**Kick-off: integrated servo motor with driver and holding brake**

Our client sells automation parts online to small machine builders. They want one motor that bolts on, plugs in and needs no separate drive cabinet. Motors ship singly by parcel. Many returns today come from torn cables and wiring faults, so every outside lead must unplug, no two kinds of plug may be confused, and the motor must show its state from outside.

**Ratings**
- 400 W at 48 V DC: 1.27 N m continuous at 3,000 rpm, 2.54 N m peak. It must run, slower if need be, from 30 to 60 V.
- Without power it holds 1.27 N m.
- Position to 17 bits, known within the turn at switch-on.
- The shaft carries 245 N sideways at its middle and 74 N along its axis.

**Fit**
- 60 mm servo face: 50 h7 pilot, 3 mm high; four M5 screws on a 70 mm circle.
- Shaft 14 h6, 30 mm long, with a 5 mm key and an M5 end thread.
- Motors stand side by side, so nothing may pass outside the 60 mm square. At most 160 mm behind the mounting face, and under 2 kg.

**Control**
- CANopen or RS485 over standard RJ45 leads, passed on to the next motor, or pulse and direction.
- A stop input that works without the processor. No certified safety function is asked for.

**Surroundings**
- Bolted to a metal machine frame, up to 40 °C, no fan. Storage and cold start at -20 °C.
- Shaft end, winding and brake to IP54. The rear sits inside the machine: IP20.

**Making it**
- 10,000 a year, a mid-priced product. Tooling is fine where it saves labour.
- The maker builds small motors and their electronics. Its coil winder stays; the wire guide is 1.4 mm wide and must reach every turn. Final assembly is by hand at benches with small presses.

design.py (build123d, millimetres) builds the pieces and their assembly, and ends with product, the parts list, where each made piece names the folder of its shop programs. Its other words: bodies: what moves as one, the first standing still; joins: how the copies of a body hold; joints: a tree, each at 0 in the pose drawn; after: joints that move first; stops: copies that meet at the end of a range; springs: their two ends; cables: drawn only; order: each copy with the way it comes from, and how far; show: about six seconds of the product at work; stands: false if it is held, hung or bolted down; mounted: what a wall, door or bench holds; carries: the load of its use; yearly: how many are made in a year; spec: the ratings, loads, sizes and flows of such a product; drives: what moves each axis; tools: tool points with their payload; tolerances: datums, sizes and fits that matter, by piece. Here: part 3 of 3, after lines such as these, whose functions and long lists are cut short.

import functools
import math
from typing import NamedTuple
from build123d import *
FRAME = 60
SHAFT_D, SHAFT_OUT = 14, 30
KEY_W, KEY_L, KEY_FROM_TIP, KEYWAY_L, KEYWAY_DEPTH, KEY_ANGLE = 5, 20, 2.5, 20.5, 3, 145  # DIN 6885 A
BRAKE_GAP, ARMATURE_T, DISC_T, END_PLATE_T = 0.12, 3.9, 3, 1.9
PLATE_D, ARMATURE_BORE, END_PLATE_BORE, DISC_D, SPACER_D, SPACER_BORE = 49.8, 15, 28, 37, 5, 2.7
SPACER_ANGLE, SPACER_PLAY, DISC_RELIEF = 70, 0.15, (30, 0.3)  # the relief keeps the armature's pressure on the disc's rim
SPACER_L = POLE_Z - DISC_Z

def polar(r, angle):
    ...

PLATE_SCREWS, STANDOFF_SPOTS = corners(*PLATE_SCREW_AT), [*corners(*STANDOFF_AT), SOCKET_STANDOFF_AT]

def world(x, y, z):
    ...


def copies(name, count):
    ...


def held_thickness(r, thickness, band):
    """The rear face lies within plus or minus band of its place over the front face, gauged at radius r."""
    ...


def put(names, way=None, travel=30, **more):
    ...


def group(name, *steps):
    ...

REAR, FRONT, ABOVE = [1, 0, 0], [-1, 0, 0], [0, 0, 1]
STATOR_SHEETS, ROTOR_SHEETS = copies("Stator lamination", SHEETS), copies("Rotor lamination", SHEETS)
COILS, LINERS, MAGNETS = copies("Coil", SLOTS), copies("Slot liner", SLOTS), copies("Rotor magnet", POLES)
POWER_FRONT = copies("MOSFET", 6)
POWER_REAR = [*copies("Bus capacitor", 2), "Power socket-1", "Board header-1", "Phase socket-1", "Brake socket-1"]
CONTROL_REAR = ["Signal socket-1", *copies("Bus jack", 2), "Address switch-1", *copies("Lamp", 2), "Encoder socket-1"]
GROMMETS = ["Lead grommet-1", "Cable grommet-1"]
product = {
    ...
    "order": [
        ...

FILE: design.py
        group("rotor",
              put("Shaft-1"),
              put("Balance ring-1", REAR, 90),
              group("rotor core", put(ROTOR_SHEETS[0]), *[put(sheet, REAR, 5) for sheet in ROTOR_SHEETS[1:]]),
              put("@rotor core", REAR, 90),
              put(MAGNETS, REAR, 85),
              put("Balance ring-2", REAR, 50),
              put("Magnet tape-1", in_place="wound"),
              put("Brake hub-1", REAR, 40),
              put(["Front bearing inner-1", "Front bearing outer-1"], FRONT, 50),
              group("rear shield",
                    put("Brake housing-1"),
                    group("brake",
                          put("Brake body-1"),
                          group("brake magnet", put("Bobbin-1"), put("Brake coil-1", in_place="wound")),
                          put("@brake magnet", FRONT, 15),
                          put(copies("Brake spring", 4), FRONT, 15),
                          put(copies("Spacer", 3), FRONT, 10),
                          put("Armature-1", FRONT, 10),
                          put("Friction disc-1", FRONT, 10),  # a square mandrel centres and clocks it until the springs hold it
                          put("End plate-1", FRONT, 10),
                          put(copies("Spacer screw", 3), FRONT, 15)),
                    put("@brake", FRONT, 30),
                    put(copies("Brake screw", 3), FRONT, 35),
                    put("Front O-ring-1", FRONT, 10),
                    put("Rear O-ring-1", REAR, 10),
                    put("Dowel-2", REAR, 10)),
              put("@rear shield", REAR, 40),  # on the bench, where the hub is seen to enter the disc
              put(["Rear bearing inner-1", "Rear bearing outer-1"], REAR, 15),
              put("Magnet holder-1", REAR, 15),
              put("Clamp plate-1", REAR, 10),
              put(copies("Encoder post", 3), REAR, 12)),  # tightened in turn to 0.25 N m
        put("@rotor", REAR, 105),  # on a guide; the phase plug is drawn through the open slot before the spigot enters
        put(copies("Brake housing screw", 4), REAR, 40),
        put("Lead seal-1", REAR, 20),
        put("Encoder magnet-1", REAR, 10),
        group("encoder", put("Encoder board-1"), put(["Angle sensor-1", "Sensor socket-1"], FRONT, 10), put("Encoder plug-1", [0, -1, 0], 15)),
        put("@encoder", REAR, 10),
        put("Encoder shield-1", REAR, 12),
        put(copies("Shield screw", 3), REAR, 10),
        put("Encoder housing-1", REAR, 20),
        put(copies("Encoder housing screw", 4), REAR, 25),
        put(["Dowel-3", "Dowel-4"], REAR, 10),
        put("Drive plate-1", REAR, 10),
        put(copies("Plate screw", 4), REAR, 20),
        put(GROMMETS, REAR, 10),
        put("Thermal pad-1", REAR, 10),
        group("power stage", put("Power board-1"), put(POWER_FRONT, FRONT, 10), put(POWER_REAR, REAR, 10)),
        put("@power stage", REAR, 20),
        put(copies("Standoff", len(STANDOFF_SPOTS)), REAR, 25),
        group("controller", put("Control board-1"), put("Board socket-1", FRONT, 10), put(CONTROL_REAR, REAR, 10)),
        put("@controller", REAR, 20),
        put(copies("Board screw", len(STANDOFF_SPOTS)), REAR, 25),
        put(["Phase plug-1", "Brake plug-1", "Encoder plug-2"], REAR, 10),
        group("cover", put("Drive cover-1"), put(copies("Light guide", 2), FRONT, 40)),
        put("@cover", REAR, 40),
        put(copies("Cover screw", 4), FRONT, 15),
        put(copies("Tongue screw", 2), ABOVE, 10),
        put("Shaft seal-1", FRONT, 35),
        put("Key-1", [0, *polar(1, KEY_ANGLE)], 10),
    ],
    "show": [
        {"move": {"brake": BRAKE_GAP}, "seconds": 0.4},
        {"move": {"shaft": 90}, "seconds": 0.7},
        {"move": {"shaft": 180}, "seconds": 0.7},
        {"move": {"shaft": 1080}, "seconds": 2, "steady": True},
        {"move": {"shaft": 0}, "seconds": 2},
        {"move": {"brake": 0}, "seconds": 0.4},
    ],
    "tolerances": {  # these three set the brake's air gap
        "Spacer": held_thickness((SPACER_BORE + SPACER_D) / 4, SPACER_L, 0.02),
        "Friction disc": held_thickness((DISC_RELIEF[0] + DISC_D) / 4, DISC_T, 0.02),
        "Armature": held_thickness((DISC_RELIEF[0] + DISC_D) / 4, ARMATURE_T, 0.01),
    },
    "carries": [{"on": ["Shaft-1"], "newtons": 245}],
    "stands": False,
    "mounted": ["Stator housing-1"],
    "spec": {
        "size": [175, FRAME, FRAME],
        "grams": 1700,
        "mates": [["Stator housing-1", "PCD 70"], ["Shaft-1", "M5"]],
        "volts": 48,
        "watts": 400,
        "ip": 20,  # the drive's; the motor and the brake in front of it are sealed to IP54
        "loads": [{"joint": "shaft", "newton_metres": 2.54}, {"on": "Shaft-1", "newtons": 74, "way": REAR, "at": world(0, 0, -SHAFT_OUT)}],
    },
}
